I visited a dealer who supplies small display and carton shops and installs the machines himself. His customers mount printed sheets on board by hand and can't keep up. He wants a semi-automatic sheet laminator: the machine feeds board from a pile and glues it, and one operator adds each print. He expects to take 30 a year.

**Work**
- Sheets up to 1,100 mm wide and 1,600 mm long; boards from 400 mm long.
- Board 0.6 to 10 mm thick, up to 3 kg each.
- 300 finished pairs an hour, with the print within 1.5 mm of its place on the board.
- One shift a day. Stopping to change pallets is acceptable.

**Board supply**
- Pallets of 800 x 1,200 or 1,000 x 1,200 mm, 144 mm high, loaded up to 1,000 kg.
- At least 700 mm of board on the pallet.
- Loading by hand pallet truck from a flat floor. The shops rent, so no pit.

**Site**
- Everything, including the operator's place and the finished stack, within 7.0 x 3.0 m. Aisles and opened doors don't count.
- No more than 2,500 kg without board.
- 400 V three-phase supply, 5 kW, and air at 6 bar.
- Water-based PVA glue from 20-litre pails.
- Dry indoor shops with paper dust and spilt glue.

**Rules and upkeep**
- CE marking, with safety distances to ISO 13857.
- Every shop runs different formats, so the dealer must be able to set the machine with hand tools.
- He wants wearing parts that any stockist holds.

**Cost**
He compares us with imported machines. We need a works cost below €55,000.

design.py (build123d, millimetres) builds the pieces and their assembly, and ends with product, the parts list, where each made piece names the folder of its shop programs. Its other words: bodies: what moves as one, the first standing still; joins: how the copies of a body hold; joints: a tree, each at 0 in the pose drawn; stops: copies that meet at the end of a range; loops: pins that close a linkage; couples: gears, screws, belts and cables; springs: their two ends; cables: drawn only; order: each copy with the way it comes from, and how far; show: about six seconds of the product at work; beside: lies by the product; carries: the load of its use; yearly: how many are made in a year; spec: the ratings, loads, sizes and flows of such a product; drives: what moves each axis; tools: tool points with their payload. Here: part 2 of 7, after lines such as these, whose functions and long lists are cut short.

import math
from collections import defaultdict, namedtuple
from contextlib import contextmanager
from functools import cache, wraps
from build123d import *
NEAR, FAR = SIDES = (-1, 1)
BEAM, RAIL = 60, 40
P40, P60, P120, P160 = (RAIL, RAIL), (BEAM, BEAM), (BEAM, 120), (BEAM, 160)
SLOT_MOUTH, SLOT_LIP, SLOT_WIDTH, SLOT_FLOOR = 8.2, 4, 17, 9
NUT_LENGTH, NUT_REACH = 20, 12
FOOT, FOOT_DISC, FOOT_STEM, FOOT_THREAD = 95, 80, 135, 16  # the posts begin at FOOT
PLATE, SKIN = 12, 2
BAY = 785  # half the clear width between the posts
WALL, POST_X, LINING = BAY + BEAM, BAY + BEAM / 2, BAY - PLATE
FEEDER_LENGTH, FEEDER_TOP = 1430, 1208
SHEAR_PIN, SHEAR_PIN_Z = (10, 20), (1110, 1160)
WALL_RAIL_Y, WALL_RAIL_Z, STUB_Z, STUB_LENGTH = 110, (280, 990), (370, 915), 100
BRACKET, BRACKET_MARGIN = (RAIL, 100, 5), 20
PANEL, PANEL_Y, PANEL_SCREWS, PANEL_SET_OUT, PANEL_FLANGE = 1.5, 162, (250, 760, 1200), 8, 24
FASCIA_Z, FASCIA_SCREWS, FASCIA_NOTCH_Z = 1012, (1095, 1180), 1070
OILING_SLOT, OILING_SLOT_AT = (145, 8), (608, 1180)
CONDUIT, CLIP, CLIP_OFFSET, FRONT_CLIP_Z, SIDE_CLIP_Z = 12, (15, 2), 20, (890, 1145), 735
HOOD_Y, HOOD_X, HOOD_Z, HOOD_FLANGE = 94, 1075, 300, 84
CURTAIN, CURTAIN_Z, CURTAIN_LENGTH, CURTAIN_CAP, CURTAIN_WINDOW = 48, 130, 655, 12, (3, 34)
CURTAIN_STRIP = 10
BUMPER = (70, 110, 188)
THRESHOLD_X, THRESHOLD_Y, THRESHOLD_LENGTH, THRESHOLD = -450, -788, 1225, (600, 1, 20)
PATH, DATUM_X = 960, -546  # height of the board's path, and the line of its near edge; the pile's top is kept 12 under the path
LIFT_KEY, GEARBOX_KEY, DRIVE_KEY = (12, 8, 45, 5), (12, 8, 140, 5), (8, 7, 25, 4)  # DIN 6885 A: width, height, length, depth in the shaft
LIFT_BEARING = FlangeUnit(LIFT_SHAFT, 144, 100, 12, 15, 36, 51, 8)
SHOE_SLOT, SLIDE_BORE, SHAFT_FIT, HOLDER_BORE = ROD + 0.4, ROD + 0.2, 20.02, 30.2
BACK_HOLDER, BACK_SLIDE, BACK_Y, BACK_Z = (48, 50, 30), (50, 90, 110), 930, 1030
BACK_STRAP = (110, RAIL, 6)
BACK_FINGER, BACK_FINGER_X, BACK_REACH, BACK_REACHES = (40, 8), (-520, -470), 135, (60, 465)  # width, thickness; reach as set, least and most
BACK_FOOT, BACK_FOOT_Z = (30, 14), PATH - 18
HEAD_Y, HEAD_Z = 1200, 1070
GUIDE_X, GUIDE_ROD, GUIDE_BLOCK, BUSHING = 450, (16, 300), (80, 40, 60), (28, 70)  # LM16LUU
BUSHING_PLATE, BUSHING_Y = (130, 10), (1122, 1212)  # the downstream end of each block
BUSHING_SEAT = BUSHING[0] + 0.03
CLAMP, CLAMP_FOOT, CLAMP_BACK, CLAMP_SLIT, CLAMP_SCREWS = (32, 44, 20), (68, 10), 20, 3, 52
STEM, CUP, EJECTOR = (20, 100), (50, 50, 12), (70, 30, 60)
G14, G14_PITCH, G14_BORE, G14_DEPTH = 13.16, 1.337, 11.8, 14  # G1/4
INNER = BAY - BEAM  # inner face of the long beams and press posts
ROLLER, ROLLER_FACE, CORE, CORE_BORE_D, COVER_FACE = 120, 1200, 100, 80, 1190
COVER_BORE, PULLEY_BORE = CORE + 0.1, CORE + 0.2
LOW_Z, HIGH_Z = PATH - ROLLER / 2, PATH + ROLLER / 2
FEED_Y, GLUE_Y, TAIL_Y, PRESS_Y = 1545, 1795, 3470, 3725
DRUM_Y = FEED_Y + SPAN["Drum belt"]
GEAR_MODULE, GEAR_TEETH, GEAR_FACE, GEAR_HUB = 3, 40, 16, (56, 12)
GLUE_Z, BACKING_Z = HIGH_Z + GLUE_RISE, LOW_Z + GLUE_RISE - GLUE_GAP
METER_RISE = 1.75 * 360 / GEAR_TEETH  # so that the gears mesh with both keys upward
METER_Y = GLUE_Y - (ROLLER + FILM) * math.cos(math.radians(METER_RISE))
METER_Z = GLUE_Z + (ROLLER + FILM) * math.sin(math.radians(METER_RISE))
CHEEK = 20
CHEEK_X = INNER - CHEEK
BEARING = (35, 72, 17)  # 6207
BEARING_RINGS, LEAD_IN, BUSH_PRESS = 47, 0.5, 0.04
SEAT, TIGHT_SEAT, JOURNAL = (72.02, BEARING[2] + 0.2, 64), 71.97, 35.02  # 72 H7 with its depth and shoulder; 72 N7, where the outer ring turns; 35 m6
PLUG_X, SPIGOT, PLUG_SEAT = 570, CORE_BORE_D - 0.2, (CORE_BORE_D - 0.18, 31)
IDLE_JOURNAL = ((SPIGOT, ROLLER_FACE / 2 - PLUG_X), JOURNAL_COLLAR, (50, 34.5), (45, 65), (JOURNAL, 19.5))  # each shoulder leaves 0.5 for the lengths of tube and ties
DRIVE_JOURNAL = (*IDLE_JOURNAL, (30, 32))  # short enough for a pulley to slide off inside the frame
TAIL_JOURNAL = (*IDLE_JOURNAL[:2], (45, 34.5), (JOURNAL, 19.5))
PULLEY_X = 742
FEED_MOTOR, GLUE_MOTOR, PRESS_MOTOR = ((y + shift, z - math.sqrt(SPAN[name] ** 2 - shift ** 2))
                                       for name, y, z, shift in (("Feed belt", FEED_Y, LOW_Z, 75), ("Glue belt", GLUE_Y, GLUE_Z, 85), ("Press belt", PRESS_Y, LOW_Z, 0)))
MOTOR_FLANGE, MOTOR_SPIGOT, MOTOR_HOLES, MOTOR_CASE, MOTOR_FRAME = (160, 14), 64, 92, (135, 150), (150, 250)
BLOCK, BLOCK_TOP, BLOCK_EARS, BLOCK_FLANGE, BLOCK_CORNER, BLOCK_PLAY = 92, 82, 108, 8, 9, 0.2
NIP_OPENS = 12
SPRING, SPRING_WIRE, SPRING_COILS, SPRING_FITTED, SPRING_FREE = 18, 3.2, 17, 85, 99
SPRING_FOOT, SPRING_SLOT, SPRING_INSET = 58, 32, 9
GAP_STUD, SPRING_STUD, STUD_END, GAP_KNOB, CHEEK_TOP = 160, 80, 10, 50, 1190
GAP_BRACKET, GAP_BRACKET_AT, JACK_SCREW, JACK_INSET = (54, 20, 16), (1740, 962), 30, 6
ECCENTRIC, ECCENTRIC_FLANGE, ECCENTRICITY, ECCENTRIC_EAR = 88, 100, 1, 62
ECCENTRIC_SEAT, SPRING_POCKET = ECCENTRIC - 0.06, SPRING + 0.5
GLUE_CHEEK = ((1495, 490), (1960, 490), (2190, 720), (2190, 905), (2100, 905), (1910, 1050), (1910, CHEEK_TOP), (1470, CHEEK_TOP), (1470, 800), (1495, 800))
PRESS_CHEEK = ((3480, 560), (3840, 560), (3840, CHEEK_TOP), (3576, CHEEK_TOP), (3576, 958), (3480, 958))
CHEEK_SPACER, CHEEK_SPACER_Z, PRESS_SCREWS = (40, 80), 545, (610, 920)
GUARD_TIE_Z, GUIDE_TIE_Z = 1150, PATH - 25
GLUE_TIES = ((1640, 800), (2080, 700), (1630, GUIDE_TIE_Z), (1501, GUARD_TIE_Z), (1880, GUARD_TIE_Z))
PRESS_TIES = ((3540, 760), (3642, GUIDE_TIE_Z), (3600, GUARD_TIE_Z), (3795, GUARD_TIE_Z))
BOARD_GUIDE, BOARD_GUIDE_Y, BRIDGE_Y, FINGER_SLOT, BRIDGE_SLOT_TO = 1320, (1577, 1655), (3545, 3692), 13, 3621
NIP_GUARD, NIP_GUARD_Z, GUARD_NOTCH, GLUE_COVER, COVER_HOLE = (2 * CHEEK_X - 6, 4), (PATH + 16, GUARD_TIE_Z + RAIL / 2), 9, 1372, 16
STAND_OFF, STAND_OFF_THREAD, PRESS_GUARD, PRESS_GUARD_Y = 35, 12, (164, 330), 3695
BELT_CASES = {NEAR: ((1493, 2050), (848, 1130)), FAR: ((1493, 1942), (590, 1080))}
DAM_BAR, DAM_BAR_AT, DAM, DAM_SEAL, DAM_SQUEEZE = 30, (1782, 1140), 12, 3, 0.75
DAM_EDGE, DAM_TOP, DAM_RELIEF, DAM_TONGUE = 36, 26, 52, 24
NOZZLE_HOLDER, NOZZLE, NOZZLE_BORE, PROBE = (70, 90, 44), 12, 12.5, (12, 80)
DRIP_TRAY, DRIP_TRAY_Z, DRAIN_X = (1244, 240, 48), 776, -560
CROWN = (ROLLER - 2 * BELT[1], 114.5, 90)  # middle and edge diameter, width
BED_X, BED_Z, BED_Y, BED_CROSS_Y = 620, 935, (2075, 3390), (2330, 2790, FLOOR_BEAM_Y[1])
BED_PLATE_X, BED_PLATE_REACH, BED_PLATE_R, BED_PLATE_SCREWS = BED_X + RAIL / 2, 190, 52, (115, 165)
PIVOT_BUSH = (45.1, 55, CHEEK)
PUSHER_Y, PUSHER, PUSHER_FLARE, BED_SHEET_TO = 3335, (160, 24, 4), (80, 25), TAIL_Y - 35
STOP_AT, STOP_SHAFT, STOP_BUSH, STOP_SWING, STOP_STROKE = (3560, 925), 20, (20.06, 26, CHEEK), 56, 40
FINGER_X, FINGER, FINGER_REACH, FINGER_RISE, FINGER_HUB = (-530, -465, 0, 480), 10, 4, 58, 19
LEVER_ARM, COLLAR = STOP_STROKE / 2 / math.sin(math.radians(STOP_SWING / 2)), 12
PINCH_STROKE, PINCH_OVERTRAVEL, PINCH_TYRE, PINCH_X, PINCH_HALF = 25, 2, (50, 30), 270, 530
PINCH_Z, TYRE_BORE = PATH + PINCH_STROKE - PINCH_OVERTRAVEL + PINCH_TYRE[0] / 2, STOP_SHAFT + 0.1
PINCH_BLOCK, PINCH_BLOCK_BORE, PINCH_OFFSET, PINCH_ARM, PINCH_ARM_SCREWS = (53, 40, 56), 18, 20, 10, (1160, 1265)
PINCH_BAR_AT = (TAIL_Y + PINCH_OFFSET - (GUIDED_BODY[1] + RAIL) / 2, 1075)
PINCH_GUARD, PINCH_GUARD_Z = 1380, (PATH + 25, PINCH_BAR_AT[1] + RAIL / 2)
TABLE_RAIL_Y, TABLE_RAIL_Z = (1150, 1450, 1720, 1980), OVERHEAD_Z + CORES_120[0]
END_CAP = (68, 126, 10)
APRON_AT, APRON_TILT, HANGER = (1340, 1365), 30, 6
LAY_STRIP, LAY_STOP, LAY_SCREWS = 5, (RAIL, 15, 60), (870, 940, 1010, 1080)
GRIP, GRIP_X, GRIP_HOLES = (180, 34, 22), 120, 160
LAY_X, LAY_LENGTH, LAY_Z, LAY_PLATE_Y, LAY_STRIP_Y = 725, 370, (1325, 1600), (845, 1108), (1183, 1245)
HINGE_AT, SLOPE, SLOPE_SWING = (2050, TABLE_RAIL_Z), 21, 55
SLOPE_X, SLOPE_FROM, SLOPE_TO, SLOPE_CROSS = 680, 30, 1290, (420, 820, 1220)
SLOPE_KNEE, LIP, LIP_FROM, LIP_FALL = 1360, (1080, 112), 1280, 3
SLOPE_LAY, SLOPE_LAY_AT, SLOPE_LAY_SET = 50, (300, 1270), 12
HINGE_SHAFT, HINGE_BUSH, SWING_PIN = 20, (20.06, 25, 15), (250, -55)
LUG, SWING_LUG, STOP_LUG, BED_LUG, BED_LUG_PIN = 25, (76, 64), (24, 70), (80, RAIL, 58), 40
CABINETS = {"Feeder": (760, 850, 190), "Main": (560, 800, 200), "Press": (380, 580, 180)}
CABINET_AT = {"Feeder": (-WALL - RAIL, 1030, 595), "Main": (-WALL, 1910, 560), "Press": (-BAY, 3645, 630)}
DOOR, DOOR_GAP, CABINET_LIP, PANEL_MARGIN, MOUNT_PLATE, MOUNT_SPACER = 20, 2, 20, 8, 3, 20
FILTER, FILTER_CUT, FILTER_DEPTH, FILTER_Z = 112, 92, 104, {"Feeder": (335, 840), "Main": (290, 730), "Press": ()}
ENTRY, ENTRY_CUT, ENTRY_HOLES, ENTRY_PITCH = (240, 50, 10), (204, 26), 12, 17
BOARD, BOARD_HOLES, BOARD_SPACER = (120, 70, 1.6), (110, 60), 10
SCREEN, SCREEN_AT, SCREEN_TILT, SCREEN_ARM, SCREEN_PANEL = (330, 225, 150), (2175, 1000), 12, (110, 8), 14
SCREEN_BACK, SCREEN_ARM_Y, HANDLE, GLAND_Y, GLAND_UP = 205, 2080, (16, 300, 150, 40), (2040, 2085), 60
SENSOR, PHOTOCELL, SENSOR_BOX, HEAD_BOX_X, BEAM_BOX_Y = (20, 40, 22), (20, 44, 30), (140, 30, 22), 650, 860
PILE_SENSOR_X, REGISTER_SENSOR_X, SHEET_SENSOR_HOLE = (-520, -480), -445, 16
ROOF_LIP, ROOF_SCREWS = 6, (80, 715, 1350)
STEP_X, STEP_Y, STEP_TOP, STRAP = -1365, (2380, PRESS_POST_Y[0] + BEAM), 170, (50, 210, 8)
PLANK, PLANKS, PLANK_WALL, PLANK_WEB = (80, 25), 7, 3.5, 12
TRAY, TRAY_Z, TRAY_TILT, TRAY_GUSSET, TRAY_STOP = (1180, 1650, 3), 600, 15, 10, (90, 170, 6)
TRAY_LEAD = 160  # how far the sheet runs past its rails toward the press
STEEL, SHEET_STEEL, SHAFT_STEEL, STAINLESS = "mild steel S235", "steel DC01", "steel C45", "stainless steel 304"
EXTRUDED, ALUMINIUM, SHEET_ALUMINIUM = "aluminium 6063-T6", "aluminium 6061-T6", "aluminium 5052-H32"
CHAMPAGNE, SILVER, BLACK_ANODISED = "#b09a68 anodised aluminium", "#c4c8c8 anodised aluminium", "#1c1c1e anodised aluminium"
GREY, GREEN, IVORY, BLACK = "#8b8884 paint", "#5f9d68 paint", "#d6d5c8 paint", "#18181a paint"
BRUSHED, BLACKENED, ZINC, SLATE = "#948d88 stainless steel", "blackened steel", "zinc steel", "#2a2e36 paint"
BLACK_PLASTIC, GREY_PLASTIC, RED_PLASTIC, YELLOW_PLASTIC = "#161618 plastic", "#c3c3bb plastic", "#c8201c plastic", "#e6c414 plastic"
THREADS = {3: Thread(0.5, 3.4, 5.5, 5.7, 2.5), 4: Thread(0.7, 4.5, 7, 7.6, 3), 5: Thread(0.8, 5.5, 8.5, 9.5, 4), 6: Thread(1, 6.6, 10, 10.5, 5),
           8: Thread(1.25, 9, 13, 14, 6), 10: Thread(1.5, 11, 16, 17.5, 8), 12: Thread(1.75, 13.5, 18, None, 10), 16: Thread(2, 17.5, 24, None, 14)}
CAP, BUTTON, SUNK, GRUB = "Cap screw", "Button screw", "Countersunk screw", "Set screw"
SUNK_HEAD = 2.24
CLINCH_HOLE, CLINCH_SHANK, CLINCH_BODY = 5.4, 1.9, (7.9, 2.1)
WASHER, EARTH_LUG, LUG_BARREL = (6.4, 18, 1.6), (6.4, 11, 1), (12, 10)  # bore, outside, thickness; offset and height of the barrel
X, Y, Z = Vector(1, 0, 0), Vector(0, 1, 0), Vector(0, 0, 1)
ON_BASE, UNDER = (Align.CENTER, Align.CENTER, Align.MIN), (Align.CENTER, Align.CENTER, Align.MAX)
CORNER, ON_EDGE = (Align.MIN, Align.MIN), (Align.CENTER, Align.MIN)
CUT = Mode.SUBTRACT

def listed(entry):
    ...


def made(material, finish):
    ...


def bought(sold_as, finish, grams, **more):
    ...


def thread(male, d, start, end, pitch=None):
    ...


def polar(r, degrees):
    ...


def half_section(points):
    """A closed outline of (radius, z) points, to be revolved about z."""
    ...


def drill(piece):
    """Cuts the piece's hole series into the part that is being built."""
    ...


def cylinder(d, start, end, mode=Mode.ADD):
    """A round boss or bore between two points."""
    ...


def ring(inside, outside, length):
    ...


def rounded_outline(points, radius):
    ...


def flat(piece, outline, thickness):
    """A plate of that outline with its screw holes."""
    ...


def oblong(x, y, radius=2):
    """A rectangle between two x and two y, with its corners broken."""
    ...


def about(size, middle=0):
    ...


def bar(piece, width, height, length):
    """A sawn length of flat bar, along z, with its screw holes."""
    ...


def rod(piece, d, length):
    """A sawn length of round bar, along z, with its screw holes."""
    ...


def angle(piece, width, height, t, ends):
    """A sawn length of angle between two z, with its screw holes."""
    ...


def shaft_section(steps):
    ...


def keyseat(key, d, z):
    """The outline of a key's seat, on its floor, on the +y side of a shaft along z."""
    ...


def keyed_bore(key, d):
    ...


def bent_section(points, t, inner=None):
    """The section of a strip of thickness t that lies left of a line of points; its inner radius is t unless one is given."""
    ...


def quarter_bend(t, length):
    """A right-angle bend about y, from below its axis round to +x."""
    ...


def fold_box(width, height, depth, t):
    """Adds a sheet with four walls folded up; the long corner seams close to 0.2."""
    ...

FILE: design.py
@made(ALUMINIUM, SILVER)
def make_back_slide():
    """Rides on a back rod, and is locked on it by a star knob."""
    with BuildPart() as slide:
        with Locations((0, BACK_SLIDE[1] / 2 - BACK_SLIDE[0] / 2)):
            Box(*BACK_SLIDE, align=ON_BASE)
        Cylinder(SLIDE_BORE / 2, BACK_SLIDE[2], align=ON_BASE, mode=CUT)
        drill("Back slide")
    return slide.part


@made(ALUMINIUM, SILVER)
def make_back_strap():
    """Keeps the back bar from turning on its slide."""
    return flat("Back strap", oblong((-BACK_STRAP[0], 0), about(BACK_STRAP[1]), 4), BACK_STRAP[2])


@made(ALUMINIUM, SILVER)
def make_back_finger():
    """Reaches out from the back bar or an arm, either way round, to set its foot behind boards of 350 to 1600"""
    (width, t), (least, most) = BACK_FINGER, BACK_REACHES
    with BuildSketch() as outline:
        add(oblong(about(width), (-most - width / 2, width / 2), 8))
        Circle(HINGE_BUSH[1] / 2, mode=CUT)
        with Locations((0, -(least + most) / 2)):
            SlotCenterToCenter(most - least, THREADS[8].clearance, rotation=90, mode=CUT)
    return flat("Back finger", outline.sketch, t)


FINGER_TOP = BACK_Z - RAIL / 2
BACK_FOOT_STEPS = (BACK_FOOT, (STOP_SHAFT, FINGER_TOP + COLLAR - BACK_FOOT_Z - BACK_FOOT[1]))


@made("acetal (POM)", "white plastic")
def make_back_foot():
    """Hangs by its weight behind the top boards, and rides up on a pile that is longer than it is set for"""
    with BuildPart() as foot:
        revolve(shaft_section(BACK_FOOT_STEPS), Axis.Z)
    return foot.part


# ---------------------------------------------------------------- Feeder: covers and guards

@made(EXTRUDED, CHAMPAGNE)
def make_upper_bracket():
    """Closes the ends of a wall rail and its stub, and holds them to the front post."""
    return angle("Upper bracket", *BRACKET, (STUB_Z[1] - WALL_RAIL_Z[1] - BRACKET_MARGIN, BRACKET_MARGIN))


@made(EXTRUDED, CHAMPAGNE)
def make_lower_bracket():
    return angle("Lower bracket", *BRACKET, (-BRACKET_MARGIN, STUB_Z[0] - WALL_RAIL_Z[0] + BRACKET_MARGIN))


PANEL_HEIGHT, PANEL_LENGTH = WALL_RAIL_Z[1] - WALL_RAIL_Z[0] - RAIL, FEEDER_LENGTH - 2 * PANEL_Y


@made(STAINLESS, BRUSHED)
def make_wall_panel():
    """Closes the near wall between the rails, well clear of the chains; y runs down from its upper flange."""
    with BuildPart() as panel:
        extrude(bent_section([(-PANEL_FLANGE, 0), (0, 0), (0, PANEL_HEIGHT), (-PANEL_FLANGE, PANEL_HEIGHT)], PANEL), PANEL_LENGTH, dir=Z)
        with Locations(*((0, WALL_RAIL_Z[1] - RAIL / 2 - z) for z in STUB_Z)):
            Box(PANEL_FLANGE, RAIL + 2, 2 * (WALL_RAIL_Y + STUB_LENGTH + 1 - PANEL_Y), mode=CUT)
        drill("Wall panel")
    return panel.part


@made(STAINLESS, BRUSHED)
def make_fascia():
    """Covers the near sprockets. Fascia and roof are longer than the brake, so they are two sheets"""
    height, notch = FEEDER_TOP - FASCIA_Z, FASCIA_NOTCH_Z - FASCIA_Z
    with BuildSketch() as outline:
        add(rounded_outline([(P160[1], 0), (FEEDER_LENGTH, 0), (FEEDER_LENGTH, height), (0, height), (0, notch), (P160[1], notch)], 1))
        with Locations((OILING_SLOT_AT[0], OILING_SLOT_AT[1] - FASCIA_Z)):
            SlotOverall(*OILING_SLOT, mode=CUT)
    return flat("Fascia", outline.sketch, SKIN)


@made(STAINLESS, "#c2c2c0 stainless steel")
def make_near_roof():
    return flat("Near roof", oblong((LINING - WALL - SKIN, ROOF_LIP), (0, FEEDER_LENGTH)), SKIN)


@made(STAINLESS, "#c2c2c0 stainless steel")
def make_far_roof():
    """Covers the far posts and the drive hood."""
    front = [(-ROOF_LIP, 0), (WALL + SKIN - LINING, 0), (WALL + SKIN - LINING, HOOD_Y), (HOOD_X - LINING, HOOD_Y)]
    return flat("Far roof", rounded_outline([*front, *((u, FEEDER_LENGTH - v) for u, v in front[::-1])], 2), SKIN)


@made(STAINLESS, BRUSHED)
def make_drive_hood():
    """Wraps the lift gear motor and the valves; open below."""
    depth, end = HOOD_X - WALL, FEEDER_LENGTH - HOOD_Y
    line = [(0, end + HOOD_FLANGE), (0, end - SKIN), (depth - SKIN, end - SKIN), (depth - SKIN, HOOD_Y + SKIN), (0, HOOD_Y + SKIN), (0, HOOD_Y - HOOD_FLANGE)]
    with BuildPart() as hood:
        extrude(bent_section(line, SKIN), FEEDER_TOP - HOOD_Z, dir=Z)
        drill("Drive hood")
    return hood.part


@made(ALUMINIUM, BLACK_ANODISED)
def make_curtain_strip():
    """Joins the ends of two outriggers and backs a curtain bar."""
    return flat("Curtain strip", oblong(about(BEAM), (0, CURTAIN_LENGTH)), CURTAIN_STRIP)


@made("acetal (POM)", BLACK_PLASTIC)
def make_bumper():
    """Shields the near curtain bar from pallet trucks."""
    width, depth, height = BUMPER
    ledge = CURTAIN + CURTAIN_STRIP
    with BuildPart() as bumper:
        with BuildSketch():
            Polygon((-ledge, 0), (depth - ledge, 0), (depth - ledge, height), (0, height), (0, CURTAIN_Z - 1), (-ledge, CURTAIN_Z - 1), align=None)
        extrude(amount=width)
        drill("Bumper")
    return bumper.part


def threshold_section():
    width, low, high = THRESHOLD
    with BuildSketch() as section:
        Polygon((0, 0), (width, 0), (width, high), (0, low), align=None)
    return section.sketch


@made(ALUMINIUM, "#c8d0d2 anodised aluminium")
def make_threshold():
    """Ramp for a pallet truck; it ends flush with the lowered deck."""
    with BuildPart() as ramp:
        extrude(threshold_section(), THRESHOLD_LENGTH)
    return ramp.part


# ---------------------------------------------------------------- Suction carriage

@made(ALUMINIUM, BLACK_ANODISED)
def make_bushing_block():
    """Seat for an LM16LUU ball bushing"""
    with BuildPart() as block:
        Box(*GUIDE_BLOCK, align=ON_BASE)
        Cylinder(BUSHING_SEAT / 2, GUIDE_BLOCK[2], align=ON_BASE, mode=CUT)
        chamfer(block.edges().filter_by(GeomType.CIRCLE).sort_by(Axis.Z)[0], LEAD_IN)
        drill("Bushing block")
    return block.part


@made(ALUMINIUM, BLACK_ANODISED)
def make_bushing_plate():
    """Holds the two bushing blocks of one carriage rod 90 apart"""
    return flat("Bushing plate", oblong(about(BUSHING_PLATE[0]), (BUSHING_Y[0] - GUIDE_BLOCK[2] - HEAD_Y, BUSHING_Y[1] - HEAD_Y), 4), BUSHING_PLATE[1])


def clamp_outline():
    right = [(CLAMP_FOOT[0] / 2, -CLAMP_BACK), (CLAMP_FOOT[0] / 2, CLAMP_FOOT[1] - CLAMP_BACK), (CLAMP[0] / 2, CLAMP_FOOT[1] - CLAMP_BACK), (CLAMP[0] / 2, CLAMP[1] - CLAMP_BACK)]
    return rounded_outline([*right, *((-u, v) for u, v in right[::-1])], 3.5)


@made(ALUMINIUM, SILVER)
def make_stem_clamp():
    """A slit collar round a picker's stem, with a foot for the suction bar"""
    with BuildPart() as clamp:
        with BuildSketch():
            add(clamp_outline())
            Circle(SHAFT_FIT / 2, mode=CUT)
            Rectangle(CLAMP_SLIT, CLAMP[1], align=ON_EDGE, mode=CUT)
        extrude(amount=CLAMP[2])
        drill("Stem clamp")
    return clamp.part


@made(ALUMINIUM, SILVER)
def make_picker_stem():
    """Leads the vacuum from ejector to cup; G1/4 at both ends"""
    with BuildPart() as stem:
        revolve(shaft_section([STEM]), Axis.Z)
        Cylinder(G14_BORE / 2, STEM[1], align=ON_BASE, mode=CUT)
        with Locations((0, 0, 0), (0, 0, STEM[1] - G14_DEPTH)):
            Cylinder(G14 / 2, G14_DEPTH, align=ON_BASE, mode=CUT)
    return stem.part


# ---------------------------------------------------------------- Rollers and their cheeks

@made(STAINLESS, "stainless steel")
def make_glue_roller_tube():
    """Ground shell of the applicator and of the metering roller, with a seat for a journal in each end."""
    with BuildPart() as tube:
        add(ring(CORE_BORE_D - 1, ROLLER, ROLLER_FACE))
        with Locations((0, 0, 0), (0, 0, ROLLER_FACE - PLUG_SEAT[1])):
            Cylinder(PLUG_SEAT[0] / 2, PLUG_SEAT[1], align=ON_BASE, mode=CUT)
    return tube.part


@made(STEEL, "steel")
def make_roller_core():
    """Precision tube, EN 10305-1; once the journals are welded in, their seats are ground true to its outside."""
    return ring(CORE_BORE_D, CORE, ROLLER_FACE)


@made(STEEL, "steel")
def make_drum_core():
    """Carries the crowned belt pulleys."""
    return ring(CORE_BORE_D, CORE, ROLLER_FACE)


@made("rubber NBR", "#24262a rubber")
def make_roller_cover():
    """60 Shore A. The shop grinds no rubber, so it is a sleeve of even wall that is bonded to its core"""
    return ring(COVER_BORE, ROLLER, COVER_FACE)


@made(STAINLESS, "stainless steel")
def make_idle_journal():
    """Plug, a collar that squares it on the tube's end, and a 35 m6 seat for a 6207 bearing, ground after welding."""
    with BuildPart() as journal:
        revolve(shaft_section(IDLE_JOURNAL), Axis.Z)
    return journal.part


@made(STAINLESS, "stainless steel")
def make_drive_journal():
    """As the idle journal, with a keyed end for a pulley or a gear."""
    with BuildPart() as journal:
        revolve(shaft_section(DRIVE_JOURNAL), Axis.Z)
        extrude(keyseat(DRIVE_KEY, DRIVE_JOURNAL[-1][0], PULLEY_X - PLUG_X), DRIVE_KEY[1], mode=CUT)
    return journal.part


@made(STAINLESS, "stainless steel")
def make_tail_journal():
    with BuildPart() as journal:
        revolve(shaft_section(TAIL_JOURNAL), Axis.Z)
    return journal.part


def crown_line():
    """(radius, z) along a belt pulley: level in the middle third, coned to both edges."""
    middle, edge, width = CROWN
    return [(edge / 2, 0), (middle / 2, width / 3), (middle / 2, 2 * width / 3), (edge / 2, width)]


@made(ALUMINIUM, "aluminium")
def make_belt_pulley():
    with BuildPart() as pulley:
        revolve(half_section([(PULLEY_BORE / 2, 0), *crown_line(), (PULLEY_BORE / 2, CROWN[2])]), Axis.Z)
        drill("Belt pulley")
    return pulley.part


def window_outline():
    """The opening in which a bearing block slides, with the slot for its spring; the roller's axis is at the origin."""
    side, slot = BLOCK / 2 + BLOCK_PLAY / 2, SPRING_SLOT / 2
    right = [(side, -BLOCK / 2), (side, BLOCK_TOP + NIP_OPENS), (slot, BLOCK_TOP + NIP_OPENS), (slot, SPRING_FOOT + SPRING_FITTED)]
    return rounded_outline([*right, *((-u, v) for u, v in right[::-1])], BLOCK_CORNER - 2)


def cheek_features(unit, side):
    """Outline, bearing seats, plain bores and windows of a cheek, from the nip at the origin."""
    if unit == "Glue":
        nip, outline, seats = GLUE_Y, GLUE_CHEEK, [(FEED_Y, LOW_Z), (GLUE_Y, GLUE_Z), (DRUM_Y, LOW_Z)]
        bores, motors = [((METER_Y, METER_Z + ECCENTRICITY), ECCENTRIC)], [FEED_MOTOR, GLUE_MOTOR]
        windows = [((FEED_Y, HIGH_Z), 0), ((GLUE_Y, BACKING_Z), 180)]
    else:
        nip, outline, seats = PRESS_Y, PRESS_CHEEK, [(PRESS_Y, LOW_Z)]
        bores, motors, windows = [(STOP_AT, STOP_BUSH[1])], [PRESS_MOTOR], [((PRESS_Y, HIGH_Z), 0)]
    bores += [(motor, MOTOR_SPIGOT) for motor in motors if side == FAR]

    def local(point):
        return point[0] - nip, point[1] - PATH
    return [local(p) for p in outline], [local(p) for p in seats], [(local(p), d) for p, d in bores], [(local(p), turn) for p, turn in windows]


def bearing_seats(places, side, flange=0):
    """Cuts seats for 6207 bearings with lead-in and shoulder, open toward the machine's middle."""
    r, depth, shoulder = SEAT[0] / 2, SEAT[1], SEAT[2] / 2
    section = half_section([(0, -flange), (r + LEAD_IN, -flange), (r, LEAD_IN - flange), (r, depth), (shoulder, depth), (shoulder, CHEEK), (0, CHEEK)])
    seat = Solid.revolve(section.face(), 360, Axis.Z)
    with Locations(*places):
        add(seat if side == FAR else Pos(Z=CHEEK) * Rot(X=180) * seat, mode=CUT)


def cheek(piece, unit, side):
    outline, seats, bores, windows = cheek_features(unit, side)
    with BuildPart() as plate:
        with BuildSketch():
            add(rounded_outline(outline, 10))
            for place, d in bores:
                with Locations(place):
                    Circle(d / 2, mode=CUT)
            for place, turn in windows:
                with Locations(Pos(*place) * Rot(Z=turn)):
                    add(window_outline(), mode=CUT)
        extrude(amount=CHEEK)
        bearing_seats(seats, side)
        drill(piece)
    return plate.part


@made(STEEL, BLACK)
def make_near_glue_cheek():
    return cheek("Near glue cheek", "Glue", NEAR)


@made(STEEL, BLACK)
def make_far_glue_cheek():
    return cheek("Far glue cheek", "Glue", FAR)


@made(STEEL, BLACK)
def make_near_press_cheek():
    return cheek("Near press cheek", "Press", NEAR)


@made(STEEL, BLACK)
def make_far_press_cheek():
    return cheek("Far press cheek", "Press", FAR)


@made(ALUMINIUM, SILVER)
def make_cheek_spacer():
    return bar("Cheek spacer", *CHEEK_SPACER, BEAM)


def block_outline(width):
    return oblong(about(width), (-BLOCK / 2, BLOCK_TOP), BLOCK_CORNER)


@made("cast iron", "cast iron")
def make_bearing_block():
    """Slides in a cheek's window against its spring; the ears bear on the cheek's inner face."""
    with BuildPart() as block:
        extrude(block_outline(BLOCK), CHEEK, dir=Z)
        extrude(block_outline(BLOCK_EARS), BLOCK_FLANGE, dir=-Z)
        bearing_seats([(0, 0)], FAR, BLOCK_FLANGE)
        cylinder(SPRING_POCKET, (0, BLOCK_TOP, SPRING_INSET), (0, SPRING_FOOT, SPRING_INSET), CUT)
        drill("Bearing block")
    return block.part


@made(STEEL, BLACKENED)
def make_gap_bracket():
    """Its jack screw holds a backing roller's block down, to open the glue nip for thick board."""
    return bar("Gap bracket", *GAP_BRACKET)


@made("spring steel", BLACKENED)
def make_nip_spring():
    return ring(SPRING - 2 * SPRING_WIRE, SPRING, SPRING_FITTED)


def eccentric_flange():
    """A round flange with an ear, and a curved slot for the locking screw."""
    with BuildSketch() as flange:
        Circle(ECCENTRIC_FLANGE / 2)
        with Locations((0, ECCENTRIC_EAR - 10)):
            RectangleRounded(56, 46, 10)
        fillet(flange.vertices().filter_by(lambda corner: abs(Vector(corner).length - ECCENTRIC_FLANGE / 2) < 0.01 and corner.Y > 1), 12)
        SlotArc(Edge.make_circle(ECCENTRIC_EAR, start_angle=78, end_angle=102), THREADS[8].clearance, mode=CUT)
    return flange.sketch


@made("phosphor bronze", "bronze")
def make_eccentric():
    """Turning it sets the glue film; a screw locks its ear to the cheek."""
    with BuildPart() as bush:
        Cylinder(ECCENTRIC_SEAT / 2, CHEEK, align=ON_BASE)
        extrude(eccentric_flange(), BLOCK_FLANGE, dir=-Z)
        bearing_seats([(0, -ECCENTRICITY)], FAR, BLOCK_FLANGE)
    return bush.part


def gear_outline():
    """Involute teeth at 20 degrees, with a tooth on +x."""
    pitch = GEAR_MODULE * GEAR_TEETH / 2
    base, root, tip = pitch * math.cos(math.radians(20)), pitch - 1.25 * GEAR_MODULE, pitch + GEAR_MODULE

    def involute(r):
        pressure = math.acos(min(base / r, 1))
        return math.degrees(math.tan(pressure) - pressure)
    flank = [(r, 90 / GEAR_TEETH + involute(pitch) - involute(r)) for r in (root, (root + pitch) / 2, pitch, tip)]
    edges, step = [], 360 / GEAR_TEETH
    for k in range(GEAR_TEETH):
        rise, fall = ([polar(r, k * step + s * angle) for r, angle in flank] for s in SIDES)
        edges += [Edge.make_spline(rise), Edge.make_three_point_arc(rise[-1], polar(tip, k * step), fall[-1]), Edge.make_spline(fall[::-1]),
                  Edge.make_three_point_arc(fall[0], polar(root, (k + 0.5) * step), polar(root, (k + 1) * step - flank[0][1]))]
    return Face(Wire(edges))


@made(SHAFT_STEEL, BLACKENED)
def make_glue_gear():
    with BuildPart() as gear:
        extrude(gear_outline(), GEAR_FACE, dir=Z)
        Cylinder(GEAR_HUB[0] / 2, GEAR_FACE + GEAR_HUB[1], align=ON_BASE)
        extrude(keyed_bore(DRIVE_KEY, DRIVE_JOURNAL[-1][0]), GEAR_FACE + GEAR_HUB[1], dir=Z, mode=CUT)
        drill("Glue gear")
    return gear.part


@made(STAINLESS, "stainless steel")
def make_dam_bar():
    return rod("Dam bar", DAM_BAR, 2 * CHEEK_X)


def dam_outline():
    """Covers the trough and the metering nip to below its throat, and clears the journals; the dam bar is at the origin."""
    applicator, meter = (Vector(y - DAM_BAR_AT[0], z - DAM_BAR_AT[1]) for y, z in ((GLUE_Y, GLUE_Z), (METER_Y, METER_Z)))
    tongue = (applicator + meter) / 2 - Vector(polar(DAM_TONGUE, 90 - METER_RISE))
    along = Vector(polar(ROLLER / 3, -METER_RISE))
    with BuildSketch() as outline:
        Polygon(tongue - along, tongue + along, applicator, (DAM_EDGE, -DAM_BAR), (DAM_EDGE, DAM_TOP), (-DAM_BAR, DAM_TOP), (meter.X + 15, -20), meter, align=None)
        with Locations(applicator, meter):
            Circle(DAM_RELIEF, mode=CUT)
        Circle(HOLDER_BORE / 2, mode=CUT)
    return outline.sketch


@made("PC", "clear")
def make_glue_dam():
    """Closes one end of the trough; it is pushed against the end faces of applicator and metering roller, and locked on its bar."""
    return flat("Glue dam", dam_outline(), DAM)


@made("foam", "#3a3a3c foam")
def make_dam_seal():
    """Closed-cell EPDM, squeezed by a quarter between a dam and the rollers' end faces."""
    return flat("Dam seal", dam_outline(), DAM_SEAL)


@made("acetal (POM)", "white plastic")
def make_nozzle_holder():
    """Holds the glue hose and the level probe over the trough."""
    with BuildPart() as holder:
        Box(*NOZZLE_HOLDER)
        cylinder(HOLDER_BORE, (-NOZZLE_HOLDER[0] / 2, 0, 0), (NOZZLE_HOLDER[0] / 2, 0, 0), CUT)
        with Locations((-NOZZLE_HOLDER[0] / 4, -DAM_BAR)):
            Hole(NOZZLE_BORE / 2)
        with Locations((NOZZLE_HOLDER[0] / 4, -DAM_BAR)):
            Hole(PROBE[0] / 2)  # tapped M12 x 1
        drill("Nozzle holder")
    return holder.part


@made(STAINLESS, "stainless steel")
def make_drip_tray():
    """Lies under both glue rollers and the dams, and drains into the pail. Its corners are TIG-welded tight; the beads are left out"""
    with BuildPart() as tray:
        fold_box(*DRIP_TRAY, PANEL)
        drill("Drip tray")
    return tray.part


@made(STAINLESS, "stainless steel")
def make_board_guide():
    """Carries thin board toward the glue nip; it ends before the glue rollers, so that their drips pass it."""
    return flat("Board guide", oblong(about(BOARD_GUIDE), [y - GLUE_TIES[2][0] for y in BOARD_GUIDE_Y], 5), SKIN)


@made(STAINLESS, "stainless steel")
def make_press_bridge():
    """Carries the sheets from the belts to within 4 of the lower press roller; the stop fingers dip through its slots."""
    front, rear, slot_to = (y - PRESS_TIES[1][0] for y in (*BRIDGE_Y, BRIDGE_SLOT_TO))
    with BuildSketch() as outline:
        add(oblong(about(BOARD_GUIDE), (front, rear), 5))
        with Locations(*((x, front) for x in FINGER_X)):
            Rectangle(FINGER_SLOT, slot_to - front, align=ON_EDGE, mode=CUT)
    return flat("Press bridge", outline.sketch, SKIN)


@made("PC", "clear")
def make_nip_guard():
    """Closes a roller unit before and behind. Over the press bridge it leaves a slot of 19, 149 before the nip; ISO 13857 asks for 120."""
    bottom, top = (z - GUARD_TIE_Z for z in NIP_GUARD_Z)
    with BuildSketch() as outline:
        add(oblong(about(NIP_GUARD[0]), (bottom, top), 5))
        with Locations(*((x, bottom) for x in FINGER_X)):
            RectangleRounded(FINGER_SLOT, 2 * GUARD_NOTCH, 3, mode=CUT)
    return flat("Nip guard", outline.sketch, NIP_GUARD[1])


def between_ties(ties):
    return ties[-2][0] - RAIL / 2, ties[-1][0] + RAIL / 2


@made("PC", "clear")
def make_glue_cover():
    """Covers the feed and glue rollers and leaves the trough in sight; taking it off opens the guard switch."""
    with BuildSketch() as outline:
        add(oblong(about(GLUE_COVER), between_ties(GLUE_TIES), 10))
        with Locations(*((x, DAM_BAR_AT[0] - DAM_BAR) for x in about(NOZZLE_HOLDER[0] / 2))):
            Circle(COVER_HOLE / 2, mode=CUT)
    return flat("Glue cover", outline.sketch, NIP_GUARD[1])


@made(STAINLESS, BRUSHED)
def make_press_cover():
    """Covers the press rollers."""
    return flat("Press cover", oblong(about(NIP_GUARD[0]), between_ties(PRESS_TIES), 5), SKIN)


def guard_box(piece, width, height):
    with BuildPart() as box:
        fold_box(width, height, STAND_OFF + PANEL, PANEL)
        drill(piece)
    return box.part


def case_size(side):
    return [end - start for start, end in BELT_CASES[side]]


@made(STAINLESS, BRUSHED)
def make_near_belt_case():
    """Lies on the near cheek, round the glue gears and the drum belt."""
    return guard_box("Near belt case", *case_size(NEAR))


@made(STAINLESS, BRUSHED)
def make_far_belt_case():
    """Lies on the far cheek, round the feed and glue belts."""
    return guard_box("Far belt case", *case_size(FAR))


@made(STAINLESS, BRUSHED)
def make_near_belt_lid():
    """Slides out upward and to the rear, inside the frame."""
    return flat("Near belt lid", oblong(*map(about, case_size(NEAR))), PANEL)


@made(STAINLESS, BRUSHED)
def make_far_belt_lid():
    return flat("Far belt lid", oblong(*map(about, case_size(FAR))), PANEL)


@made(STAINLESS, BRUSHED)
def make_press_guard():
    """Covers the toothed belt between the far press posts."""
    return guard_box("Press guard", *PRESS_GUARD)


# ---------------------------------------------------------------- Belt table and register

def bed_plate_outline(way):
    """A boss round a drum's axis, with an arm that lies along the bed rail."""
    top = BED_Z - LOW_Z + RAIL / 2 - 3
    points = [(-BED_PLATE_R, -BED_PLATE_R), (BED_PLATE_R, -BED_PLATE_R), (BED_PLATE_REACH, top - RAIL), (BED_PLATE_REACH, top), (-BED_PLATE_R, top)]
    return rounded_outline([(way * u, v) for u, v in points][::way], 16)


@made(ALUMINIUM, SILVER)
def make_pivot_plate():
    """The belt table swings on it, about the drive drum's journal."""
    with BuildPart() as plate:
        extrude(bed_plate_outline(1), CHEEK, dir=Z)
        Hole(PIVOT_BUSH[1] / 2)
        drill("Pivot plate")
    return plate.part


def tail_plate(piece, side):
    with BuildPart() as plate:
        extrude(bed_plate_outline(-1), CHEEK, dir=Z)
        bearing_seats([(0, 0)], side)
        drill(piece)
    return plate.part


@made(ALUMINIUM, SILVER)
def make_near_tail_plate():
    """Carries the tail drum; sliding it along the rail tensions the belts."""
    return tail_plate("Near tail plate", NEAR)


@made(ALUMINIUM, SILVER)
def make_far_tail_plate():
    return tail_plate("Far tail plate", FAR)


@made(STAINLESS, "stainless steel")
def make_bed_sheet():
    """The belts' upper runs slide on it."""
    return flat("Bed sheet", oblong(about(2 * BED_X + RAIL), (0, BED_SHEET_TO - BED_Y[0]), 5), SKIN)


@made(STAINLESS, "stainless steel")
def make_side_pusher():
    """Taps the board to the datum line; its upstream end is flared."""
    (length, height, t), (flare, out) = PUSHER, PUSHER_FLARE
    with BuildPart() as pusher:
        extrude(bent_section([(length / 2, 0), (-length / 2, 0), (-length / 2 - flare, -out)][::-1], t), height, dir=Z)
        drill("Side pusher")
    return pusher.part


@made(STAINLESS, "stainless steel")
def make_stop_shaft():
    return rod("Stop shaft", STOP_SHAFT, 2 * INNER - 2)


def hub_arm(piece, points, thickness):
    """A plate with a hub that is reamed for the stop shaft."""
    with BuildPart() as arm:
        extrude(rounded_outline(points, 3), thickness, dir=Z)
        Hole(SHAFT_FIT / 2)
        drill(piece)
    return arm.part


@made(STAINLESS, "stainless steel")
def make_stop_finger():
    """Both sheets run against its tip; it falls forward under the path once they are pinched."""
    hub, reach = FINGER_HUB, FINGER_REACH
    return hub_arm("Stop finger", [(-hub, -hub), (hub, -hub), (hub, hub), (reach + 8, FINGER_RISE), (reach, FINGER_RISE), (reach, hub), (-hub, hub)], FINGER)


@made(STAINLESS, "stainless steel")
def make_stop_lever():
    hub = FINGER_HUB
    return hub_arm("Stop lever", [(-hub, -hub), (hub, -hub), (LEVER_ARM + 10, -10), (LEVER_ARM + 10, 10), (hub, hub), (-hub, hub)], FINGER)


@made(ALUMINIUM, SILVER)
def make_shaft_collar():
    """Locates the stop shaft, the pinch shaft or a back foot."""
    with BuildPart() as collar:
        add(ring(SHAFT_FIT, 2 * FINGER_HUB, COLLAR))
        drill("Shaft collar")
    return collar.part


@made(ALUMINIUM, SILVER)
def make_stop_lug():
    """Base pivot of the stop cylinder."""
    return bar("Stop lug", *STOP_LUG, LUG)


@made(ALUMINIUM, SILVER)
def make_swing_lug():
    """Base pivot of a swing cylinder."""
    return bar("Swing lug", *SWING_LUG, LUG)


@made(ALUMINIUM, SILVER)
def make_bed_lug():
    """Pivot at either end of the belt table's cylinder."""
    return bar("Bed lug", *BED_LUG)


# ---------------------------------------------------------------- Overhead and sloping tables

@made(ALUMINIUM, BLACK_ANODISED)
def make_end_cap():
    return flat("End cap", oblong(about(END_CAP[0]), about(END_CAP[1]), 5), END_CAP[2])


@made(SHEET_ALUMINIUM, SILVER)
def make_table_sheet():
    """The pile of top sheets lies on it."""
    return flat("Table sheet", oblong(about(2 * BAY - 20), (0, TABLE_RAIL_Y[-1] - TABLE_RAIL_Y[0] + BEAM), 5), SKIN)


@made(ALUMINIUM, SILVER)
def make_apron_hanger():
    return flat("Apron hanger", oblong(about(110), (-60, TABLE_RAIL_Z - APRON_AT[1] + 20), 15), HANGER)


@made(SHEET_ALUMINIUM, SILVER)
def make_lay_plate():
    """Side lay of the top-sheet pile."""
    return flat("Lay plate", oblong((0, LAY_PLATE_Y[1] - LAY_PLATE_Y[0]), [z - TABLE_RAIL_Z for z in LAY_Z], 3), MOUNT_PLATE)


@made(ALUMINIUM, BLACK_ANODISED)
def make_lay_stop():
    """Back stop of the top-sheet pile; a star knob clamps it on the lay bar."""
    return bar("Lay stop", *LAY_STOP)


@made(SHEET_ALUMINIUM, SILVER)
def make_lay_strip():
    return flat("Lay strip", oblong((0, LAY_STRIP_Y[1] - LAY_STRIP_Y[0]), [z - TABLE_RAIL_Z for z in LAY_Z], 3), LAY_STRIP)


@made(SHAFT_STEEL, "chrome")
def make_hinge_shaft():
    """Fixed between the overhead beams"""
    return rod("Hinge shaft", HINGE_SHAFT, 2 * BAY)


HINGE_SPACER = (HINGE_SHAFT + 1, 27, BAY - SLOPE_X - RAIL / 2 - HINGE_BUSH[2] - 0.5)

@made(STAINLESS, "stainless steel")
def make_hinge_spacer():
    """Keeps the sloping table in the middle"""
    return ring(*HINGE_SPACER)


@made(ALUMINIUM, SILVER)
def make_swing_plate():
    """Hinge and cylinder lug of the sloping table"""
    reach, drop = SWING_PIN
    points = [(-24, -24), (reach - 70, -24), (reach - 20, drop - 18), (reach + 20, drop - 18), (reach + 60, -20), (reach + 60, 20), (40, 20), (24, 24), (-24, 24)]
    with BuildPart() as plate:
        extrude(rounded_outline(points, 8), PLATE, dir=Z)
        Hole(HINGE_BUSH[1] / 2)
        drill("Swing plate")
    return plate.part


@made(SHEET_ALUMINIUM, SILVER)
def make_slope_sheet():
    """The top sheet slides down it; its lip keeps that sheet clear of the glued board as far as the pinch roller."""
    half, tip = SLOPE_X + RAIL / 2 - 2, Vector(SLOPE_KNEE, 0) + Vector(polar(LIP[1], SLOPE - LIP_FALL))
    with BuildPart() as sheet:
        extrude(Plane.YZ * bent_section([(SLOPE_FROM, 0), (SLOPE_KNEE, 0), tip], SKIN), half, both=True)
        with Locations(*((s * half, LIP_FROM) for s in SIDES)):
            Box(2 * half - LIP[0], 2 * LIP[1], LIP[1], align=(Align.CENTER, Align.MIN, Align.CENTER), mode=CUT)
        with Locations((REGISTER_SENSOR_X, SLOPE_CROSS[-1] + (RAIL + PHOTOCELL[2]) / 2)):
            Cylinder(SHEET_SENSOR_HOLE / 2, 4 * SKIN, mode=CUT)
        drill("Slope sheet")
    return sheet.part


@made(ALUMINIUM, SILVER)
def make_slope_lay():
    """Guides the top sheet's near edge; its slots let it be set to the board's"""
    with BuildSketch() as outline:
        add(oblong((-SLOPE_LAY, 0), SLOPE_LAY_AT, 10))
        with Locations(*((-SLOPE_LAY / 2, u) for u in SLOPE_CROSS[::2])):
            SlotCenterToCenter(SLOPE_LAY_SET, THREADS[8].clearance, mode=CUT)
    return flat("Slope lay", outline.sketch, PLATE)


@made(ALUMINIUM, SILVER)
def make_pinch_arm():
    """Carries the pinch bar from a slope rail, so that it swings up with the table; x runs down the slope from the hinge"""
    bar_s, bar_n = tuple((Vector(PINCH_BAR_AT) - Vector(HINGE_AT)).rotate(Axis.Z, SLOPE))[:2]
    start, half = PINCH_ARM_SCREWS[0] - 20, RAIL / 2
    with BuildSketch() as outline:
        add(rounded_outline([(start, -half), (SLOPE_TO, -half), (bar_s + 30, bar_n - 15), (bar_s + 15, bar_n + 30), (bar_s - 30, bar_n + 20), (start, half)], 8))
        with Locations((SLOPE_CROSS[-1], 0)):
            Circle(THREADS[8].button / 2 + 1, mode=CUT)
    return flat("Pinch arm", outline.sketch, PINCH_ARM)


@made("acetal (POM)", BLACK_PLASTIC)
def make_pinch_block():
    """Plain bearing of the pinch shaft, under a cylinder's yoke"""
    with BuildPart() as block:
        with Locations((-PINCH_BLOCK_BORE, -PINCH_BLOCK_BORE)):
            Box(*PINCH_BLOCK, align=(Align.MIN,) * 3)
        Cylinder(SLIDE_BORE / 2, PINCH_BLOCK[2], align=ON_BASE, mode=CUT)
        drill("Pinch block")
    return block.part


@made(STAINLESS, "stainless steel")
def make_pinch_shaft():
    """Presses the squared sheets together on the belts at the tail drum, which then drive both into the press"""
    return rod("Pinch shaft", STOP_SHAFT, 2 * PINCH_HALF)


@made("rubber NBR", "#24262a rubber")
def make_pinch_tyre():
    """One over each belt; 40 Shore A"""
    return ring(TYRE_BORE, *PINCH_TYRE)


@made("PC", "clear")
def make_pinch_guard():
    """Leaves 7 over the lip, 40 before the pinch roller"""
    return flat("Pinch guard", oblong(about(PINCH_GUARD), [z - PINCH_BAR_AT[1] for z in PINCH_GUARD_Z], 5), NIP_GUARD[1])


# ---------------------------------------------------------------- Cabinets and screen

def cabinet_depth(unit):
    return CABINETS[unit][2] - DOOR - DOOR_GAP


def cabinet(unit):
    """A folded box with welded corners, and a lip for the lock's cam; +x is the side toward the bay mouth."""
    width, height, _ = CABINETS[unit]
    depth, knee = cabinet_depth(unit), 2 * SKIN
    lip = height - 4 * knee
    with BuildPart() as box:
        fold_box(width, height, depth, SKIN)
        with Locations((width / 2, 0, depth)):
            Box(2 * SKIN, height, 2 * knee, mode=CUT)
        with Locations((width / 2 - knee, 0, depth - knee)):
            add(quarter_bend(SKIN, lip), rotation=(0, -90, 0))
            with Locations((0, 0, SKIN)):
                Box(CABINET_LIP - knee, lip, SKIN, align=(Align.MAX, Align.CENTER, Align.MIN))
        with Locations((0, -height / 2, depth / 2)):
            Box(ENTRY_CUT[0], 4 * SKIN, ENTRY_CUT[1], mode=CUT)
        for z in FILTER_Z[unit]:
            with Locations((width / 2, z - CABINET_AT[unit][2], FILTER_DEPTH)):
                Box(4 * SKIN, FILTER_CUT, FILTER_CUT, mode=CUT)
        drill(f"{unit} cabinet")
    return box.part


def door(unit):
    with BuildPart() as leaf:
        fold_box(*CABINETS[unit][:2], DOOR, SKIN)
        drill(f"{unit} door")
    return leaf.part


def mounting_plate(unit):
    width, height, _ = CABINETS[unit]
    return flat(f"{unit} mounting plate", oblong((PANEL_MARGIN - width / 2, width / 2 - CABINET_LIP - 1), about(height - 2 * PANEL_MARGIN), 5), MOUNT_PLATE)


@made(SHEET_STEEL, IVORY)
def make_feeder_cabinet():
    return cabinet("Feeder")


@made(SHEET_STEEL, IVORY)
def make_main_cabinet():
    return cabinet("Main")


@made(SHEET_STEEL, IVORY)
def make_press_cabinet():
    return cabinet("Press")


@made(SHEET_STEEL, IVORY)
def make_feeder_door():
    return door("Feeder")


@made(SHEET_STEEL, IVORY)
def make_main_door():
    return door("Main")


@made(SHEET_STEEL, IVORY)
def make_press_door():
    return door("Press")


@made("galvanised steel DX51D", ZINC)
def make_feeder_mounting_plate():
    return mounting_plate("Feeder")


@made("galvanised steel DX51D", ZINC)
def make_main_mounting_plate():
    return mounting_plate("Main")


@made("galvanised steel DX51D", ZINC)
def make_press_mounting_plate():
    return mounting_plate("Press")


@made("FR4", "green")
def make_valve_board():
    """Terminals, lamps and quenching diodes for the valve coils"""
    with BuildPart() as board:
        with BuildSketch():
            Rectangle(*BOARD[:2])
            with GridLocations(*BOARD_HOLES, 2, 2):
                Circle(1.6, mode=CUT)
        extrude(amount=BOARD[2])
    return board.part


@made(SHEET_STEEL, BLACK)
def make_screen_housing():
    with BuildPart() as housing:
        fold_box(*SCREEN, SKIN)
        drill("Screen housing")
    return housing.part


@made(STEEL, BLACK)
def make_screen_arm():
    """Leans the screen back by its tilt."""
    width, t = SCREEN_ARM
    with BuildPart() as arm:
        extrude(bent_section([(0, 80), (0, 0), polar(SCREEN_BACK + SCREEN[2], SCREEN_TILT)], t, 1.5 * t), width, dir=Z)
        drill("Screen arm")
    return arm.part


@made(STEEL, BLACK)
def make_screen_handle():
    """A rail under the screen's front edge."""
    d, width, reach, radius = HANDLE
    with BuildPart() as handle:
        with BuildLine() as path:
            FilletPolyline((-width / 2, 0), (-width / 2, reach), (width / 2, reach), (width / 2, 0), radius=radius)
        with BuildSketch(Plane(path.line @ 0, z_dir=path.line % 0)):
            Circle(d / 2)
        sweep()
        drill("Screen handle")
    return handle.part


# ---------------------------------------------------------------- Step and stacking tray

def plank_section():
    """An open channel with a web for its screws and ribs on its tread."""
    width, height = PLANK
    room = (width - 1 - PLANK_WEB) / 2 - PLANK_WALL
    with BuildSketch() as section:
        Rectangle(width - 1, height, align=ON_EDGE)
        with GridLocations(PLANK_WEB + room, 0, 2, 1):
            Rectangle(room, height - PLANK_WALL - 1, align=ON_EDGE, mode=CUT)
        with Locations(*((s * u, height) for s in SIDES for u in (14, 24, 34))):
            Rectangle(4, 2, mode=CUT)
    return section.sketch


@made(EXTRUDED, "#a9a6a0 anodised aluminium")
def make_step_plank():
    with BuildPart() as plank:
        extrude(plank_section(), STEP_Y[1] - STEP_Y[0])
        drill("Step plank")
    return plank.part


@made(ALUMINIUM, SILVER)
def make_strap():
    """Docks the step or the stacking tray to the main frame"""
    return flat("Strap", oblong(about(STRAP[0]), (-STRAP[0] / 2, STRAP[1] - STRAP[0] / 2), 6), STRAP[2])


@made(SHEET_ALUMINIUM, SILVER)
def make_tray_sheet():
    """The laminated sheets stack on it; its upper end catches short boards as they leave the press"""
    return flat("Tray sheet", oblong(about(TRAY[0]), (-TRAY[1] / 2 - TRAY_LEAD, TRAY[1] / 2), 5), TRAY[2])


@made(ALUMINIUM, CHAMPAGNE)
def make_tray_gusset():
    """Holds a tray rail at its tilt on a stand post"""
    return flat("Tray gusset", rounded_outline([(-200, 18), (-200, -20), (-70, -130), (90, -130), (200, -20), (200, 18)], 10), TRAY_GUSSET)


@made(SHEET_ALUMINIUM, SILVER)
def make_tray_stop():
    """Upright stop at the tray's lower end or at its side"""
    return flat("Tray stop", oblong(about(TRAY_STOP[0]), (-RAIL / 2, TRAY_STOP[1]), 12), TRAY_STOP[2])


# ---------------------------------------------------------------- Standard parts

def socket(d, top, depth):
    with BuildSketch(Plane.XY.offset(top)) as hexagon:
        RegularPolygon(d / 2, 6, major_radius=False)
    return Solid.extrude(hexagon.sketch.face(), -depth * Z)


@cache
def make_screw(kind, d, length):
    size = THREADS[d]
    shank = [(0, -length), (d / 2 - 0.5, -length), (d / 2, 0.5 - length)]
    cone = (SUNK_HEAD - 1) * d / 2
    head, top, key = {CAP: ([(d / 2, 0), (size.cap / 2, 0), (size.cap / 2, 0.9 * d), (0.45 * size.cap, d)], d, size.key),
                      BUTTON: ([(d / 2, 0), *((r * (size.button or 0) / 2, h * d) for r, h in ((1, 0), (1, 0.08), (0.9, 0.22), (0.68, 0.42), (0.42, 0.55)))], 0.55 * d, 0.6 * d),
                      SUNK: ([(d / 2, -cone), (SUNK_HEAD * d / 2, 0)], 0, 0.6 * d),
                      GRUB: ([(d / 2, 0)], 0, d / 2)}[kind]
    with BuildPart() as screw:
        revolve(half_section([*shank, *head, (0, top)]), Axis.Z)
        add(socket(key, top, 0.45 * d), mode=CUT)
    return screw.part


def hex_nut(d, flats, height):
    with BuildPart() as nut:
        with BuildSketch():
            RegularPolygon(flats / 2, 6, major_radius=False)
            Circle(d / 2, mode=CUT)
        extrude(amount=height)
    return nut.part


@listed(lambda name: {"bought": "ISO4035 M16"})
def make_foot_nut():
    return hex_nut(FOOT_THREAD, 24, 8)


@listed(lambda name: {"bought": "ISO4032 M5"})
def make_nut():
    return hex_nut(5, 8, 4.7)


@listed(lambda name: {"bought": "ISO4032 M8"})
def make_large_nut():
    return hex_nut(8, 13, 6.8)


@bought("self-clinching nut M4 with a knurled collar, for a 5.4 mm hole", ZINC, 1, material="steel", threads=[thread(False, 4, (0, 0, -CLINCH_SHANK), (0, 0, CLINCH_BODY[1]))])
def make_clinch_nut():
    with BuildPart() as nut:
        Cylinder(CLINCH_BODY[0] / 2, CLINCH_BODY[1], align=ON_BASE)
        Cylinder(CLINCH_HOLE / 2 + 0.02, CLINCH_SHANK, align=UNDER)
        Hole(2)
    return nut.part


@bought("large washer ISO 7093, M6", ZINC, 3, material="steel")
def make_large_washer():
    return ring(*WASHER)


@bought("spring pin ISO 8752, 10 x 20", BLACKENED, 8, material="steel")
def make_shear_pin():
    return ring(SHEAR_PIN[0] - 4, SHEAR_PIN[0] + BUSH_PRESS, SHEAR_PIN[1])


@bought("earth lug: angled ring terminal for M5 and M6, with a captive serrated lock washer", "brass", 3, material="brass")
def make_earth_lug():
    bore, outside, t = EARTH_LUG
    offset, height = LUG_BARREL
    with BuildPart() as lug:
        with BuildSketch():
            Circle(outside / 2)
            SlotCenterPoint((offset / 2, 0), (offset, 0), 7)
            Circle(bore / 2, mode=CUT)
        extrude(amount=t)
        cylinder(6, (offset, 0, 0), (offset, 0, height))
    return lug.part


CLIP_RISE = CONDUIT / 2 + CLIP[1]


@bought("P-clip for 12 mm conduit, M6", BLACK_PLASTIC, 4)
def make_conduit_clip():
    width, t = CLIP
    with BuildPart() as clip:
        with BuildSketch():
            Rectangle(CLIP_OFFSET, width, align=(Align.MIN, Align.CENTER))
            Circle(width / 2)
        extrude(amount=t)
        for d, mode in ((2 * CLIP_RISE, Mode.ADD), (CONDUIT + 0.4, CUT)):
            cylinder(d, (CLIP_OFFSET, -width / 2, CLIP_RISE), (CLIP_OFFSET, width / 2, CLIP_RISE), mode)
        drill("Conduit clip")
    return clip.part


def slot_nut_of(d):
    """For an 8 mm slot; z runs from the profile's face into the slot. The ball that holds it in an upright slot is left out"""
    flank = [(SLOT_MOUTH / 2 - 0.2, 1), (SLOT_MOUTH / 2 - 0.2, SLOT_LIP), (SLOT_WIDTH / 2 - 0.5, SLOT_LIP), (SLOT_WIDTH / 2 - 0.5, 8), (5, 11)]
    with BuildPart() as nut:
        extrude(half_section([*flank, *((-u, v) for u, v in flank[::-1])]), NUT_LENGTH / 2, both=True)
        cylinder(d, (0, 0, 0), (0, 0, NUT_REACH), CUT)
    return nut.part


@bought("T-slot nut with spring ball, slot 8, M8", ZINC, 12, material="steel", threads=[thread(False, 8, (0, 0, 1), (0, 0, 11))])
def make_slot_nut():
    return slot_nut_of(8)


@bought("T-slot nut with spring ball, slot 8, M6", ZINC, 14, material="steel", threads=[thread(False, 6, (0, 0, 1), (0, 0, 11))])
def make_small_slot_nut():
    return slot_nut_of(6)


@bought("levelling foot M16, 80 mm base, 15 kN", ZINC, 520, material="steel", threads=[thread(True, FOOT_THREAD, (0, 0, FOOT_STEM), (0, 0, 36))])
def make_levelling_foot():
    r = FOOT_DISC / 2
    with BuildPart() as foot:
        revolve(half_section([(0, 0), (r, 0), (r, 6), (r - 6, 12), (14, 22), (0, 22)]), Axis.Z)
        add(socket(17, 36, 14))
        cylinder(FOOT_THREAD, (0, 0, 22), (0, 0, FOOT_STEM))
    return foot.part


def parallel_key(key):
    with BuildPart() as part:
        extrude(keyseat(key, 2 * key[3], 0), key[1])
    return part.part


@bought("parallel key DIN 6885 A 12x8x45", "steel", 32, material="steel")
def make_lift_key():
    return parallel_key(LIFT_KEY)


@bought("parallel key DIN 6885 A 12x8x140", "steel", 104, material="steel")
def make_gearbox_key():
    return parallel_key(GEARBOX_KEY)


@bought("parallel key DIN 6885 A 8x7x25", "steel", 10, material="steel")
def make_drive_key():
    return parallel_key(DRIVE_KEY)


def star_grip(size):
    """Adds the hub and grip of a star knob, from z = 0 upward."""
    cylinder(0.4 * size, (0, 0, 0), (0, 0, size / 4))
    with BuildSketch(Plane.XY.offset(size / 4)) as star:
        Circle(size / 2)
        with PolarLocations(0.6 * size, 5):
            Circle(0.22 * size, mode=CUT)
    extrude(star.sketch, size / 4)


KNOB_STUD = 25


@bought("star knob DIN 6336, M8x25", BLACK_PLASTIC, 40, threads=[thread(True, 8, (0, 0, 0), (0, 0, -KNOB_STUD))])
def make_star_knob():
    with BuildPart() as knob:
        star_grip(40)
        cylinder(8, (0, 0, -KNOB_STUD), (0, 0, 0))
    return knob.part


@bought("star knob DIN 6336, with a through thread M8", BLACK_PLASTIC, 45, threads=[thread(False, 8, (0, 0, 0), (0, 0, GAP_KNOB / 2))])
def make_gap_knob():
    with BuildPart() as knob:
        star_grip(GAP_KNOB)
        Hole(4)
    return knob.part


@bought("stud bolt DIN 976 M8x160, 8.8", ZINC, 51, material="steel", threads=[thread(True, 8, (0, 0, GAP_STUD), (0, 0, 0))])
def make_gap_stud():
    return rod("Gap stud", 8, GAP_STUD)


@bought("stud bolt DIN 976 M8x80, 8.8", ZINC, 26, material="steel", threads=[thread(True, 8, (0, 0, SPRING_STUD), (0, 0, 0))])
def make_spring_stud():
    return rod("Spring stud", 8, SPRING_STUD)


GRIP_FOOT = 8


@bought("bridge handle, polyamide, hole pitch 160", BLACK_PLASTIC, 70)
def make_table_grip():
    """Its feet lie on y = 0."""
    length, height, width = GRIP
    span = GRIP_HOLES - 20
    with BuildPart() as grip:
        with BuildSketch():
            Rectangle(length, GRIP_FOOT, align=ON_EDGE)
            RectangleRounded(span, 2 * height, height - 10)
            RectangleRounded(span - 24, 2 * height - 20, height - 20, mode=CUT)
            Rectangle(length, 2 * height, align=(Align.CENTER, Align.MAX), mode=CUT)
        extrude(amount=width / 2, both=True)
        drill("Table grip")
    return grip.part


# ---------------------------------------------------------------- Bearings and bushes

def flange_housing(piece, size):
    bore, pitch, housing, d, flange, height, *_ = size
    with BuildPart() as part:
        with BuildSketch():
            Circle(housing / 2)
            with GridLocations(pitch, 0, 2, 1):
                Circle(d + 4)
            make_hull()
        extrude(amount=flange)
        Cylinder(housing / 2 - 2, height, align=ON_BASE)
        Hole(0.75 * bore)
        drill(piece)
    return part.part


def bearing_insert(piece, size):
    """Its inner ring stands out of the housing, for the set screw."""
    with BuildPart() as insert:
        add(ring(size.bore, 1.5 * size.bore, size.insert))
        drill(piece)
    return insert.part


LIFT_UNIT = "flange ball bearing unit UCFL208, sealed"


@bought(LIFT_UNIT, BLACK, 1400, material="cast iron")
def make_lift_bearing_housing():
    return flange_housing("Lift bearing housing", LIFT_BEARING)


@bought(LIFT_UNIT, "steel", 400, material="steel")
def make_lift_bearing_insert():
    return bearing_insert("Lift bearing insert", LIFT_BEARING)


def raceway(d):
    """One ring of a 6207, from its seat to the line on which the two meet; the balls are a ridge on the inner ring."""
    r, width = BEARING_RINGS / 2, BEARING[2]
    with BuildPart() as part:
        revolve(half_section([(d / 2, 0), (r, 0), (r, 4), (r + 7, 4), (r + 7, width - 4), (r, width - 4), (r, width), (d / 2, width)]), Axis.Z)
    return part.part
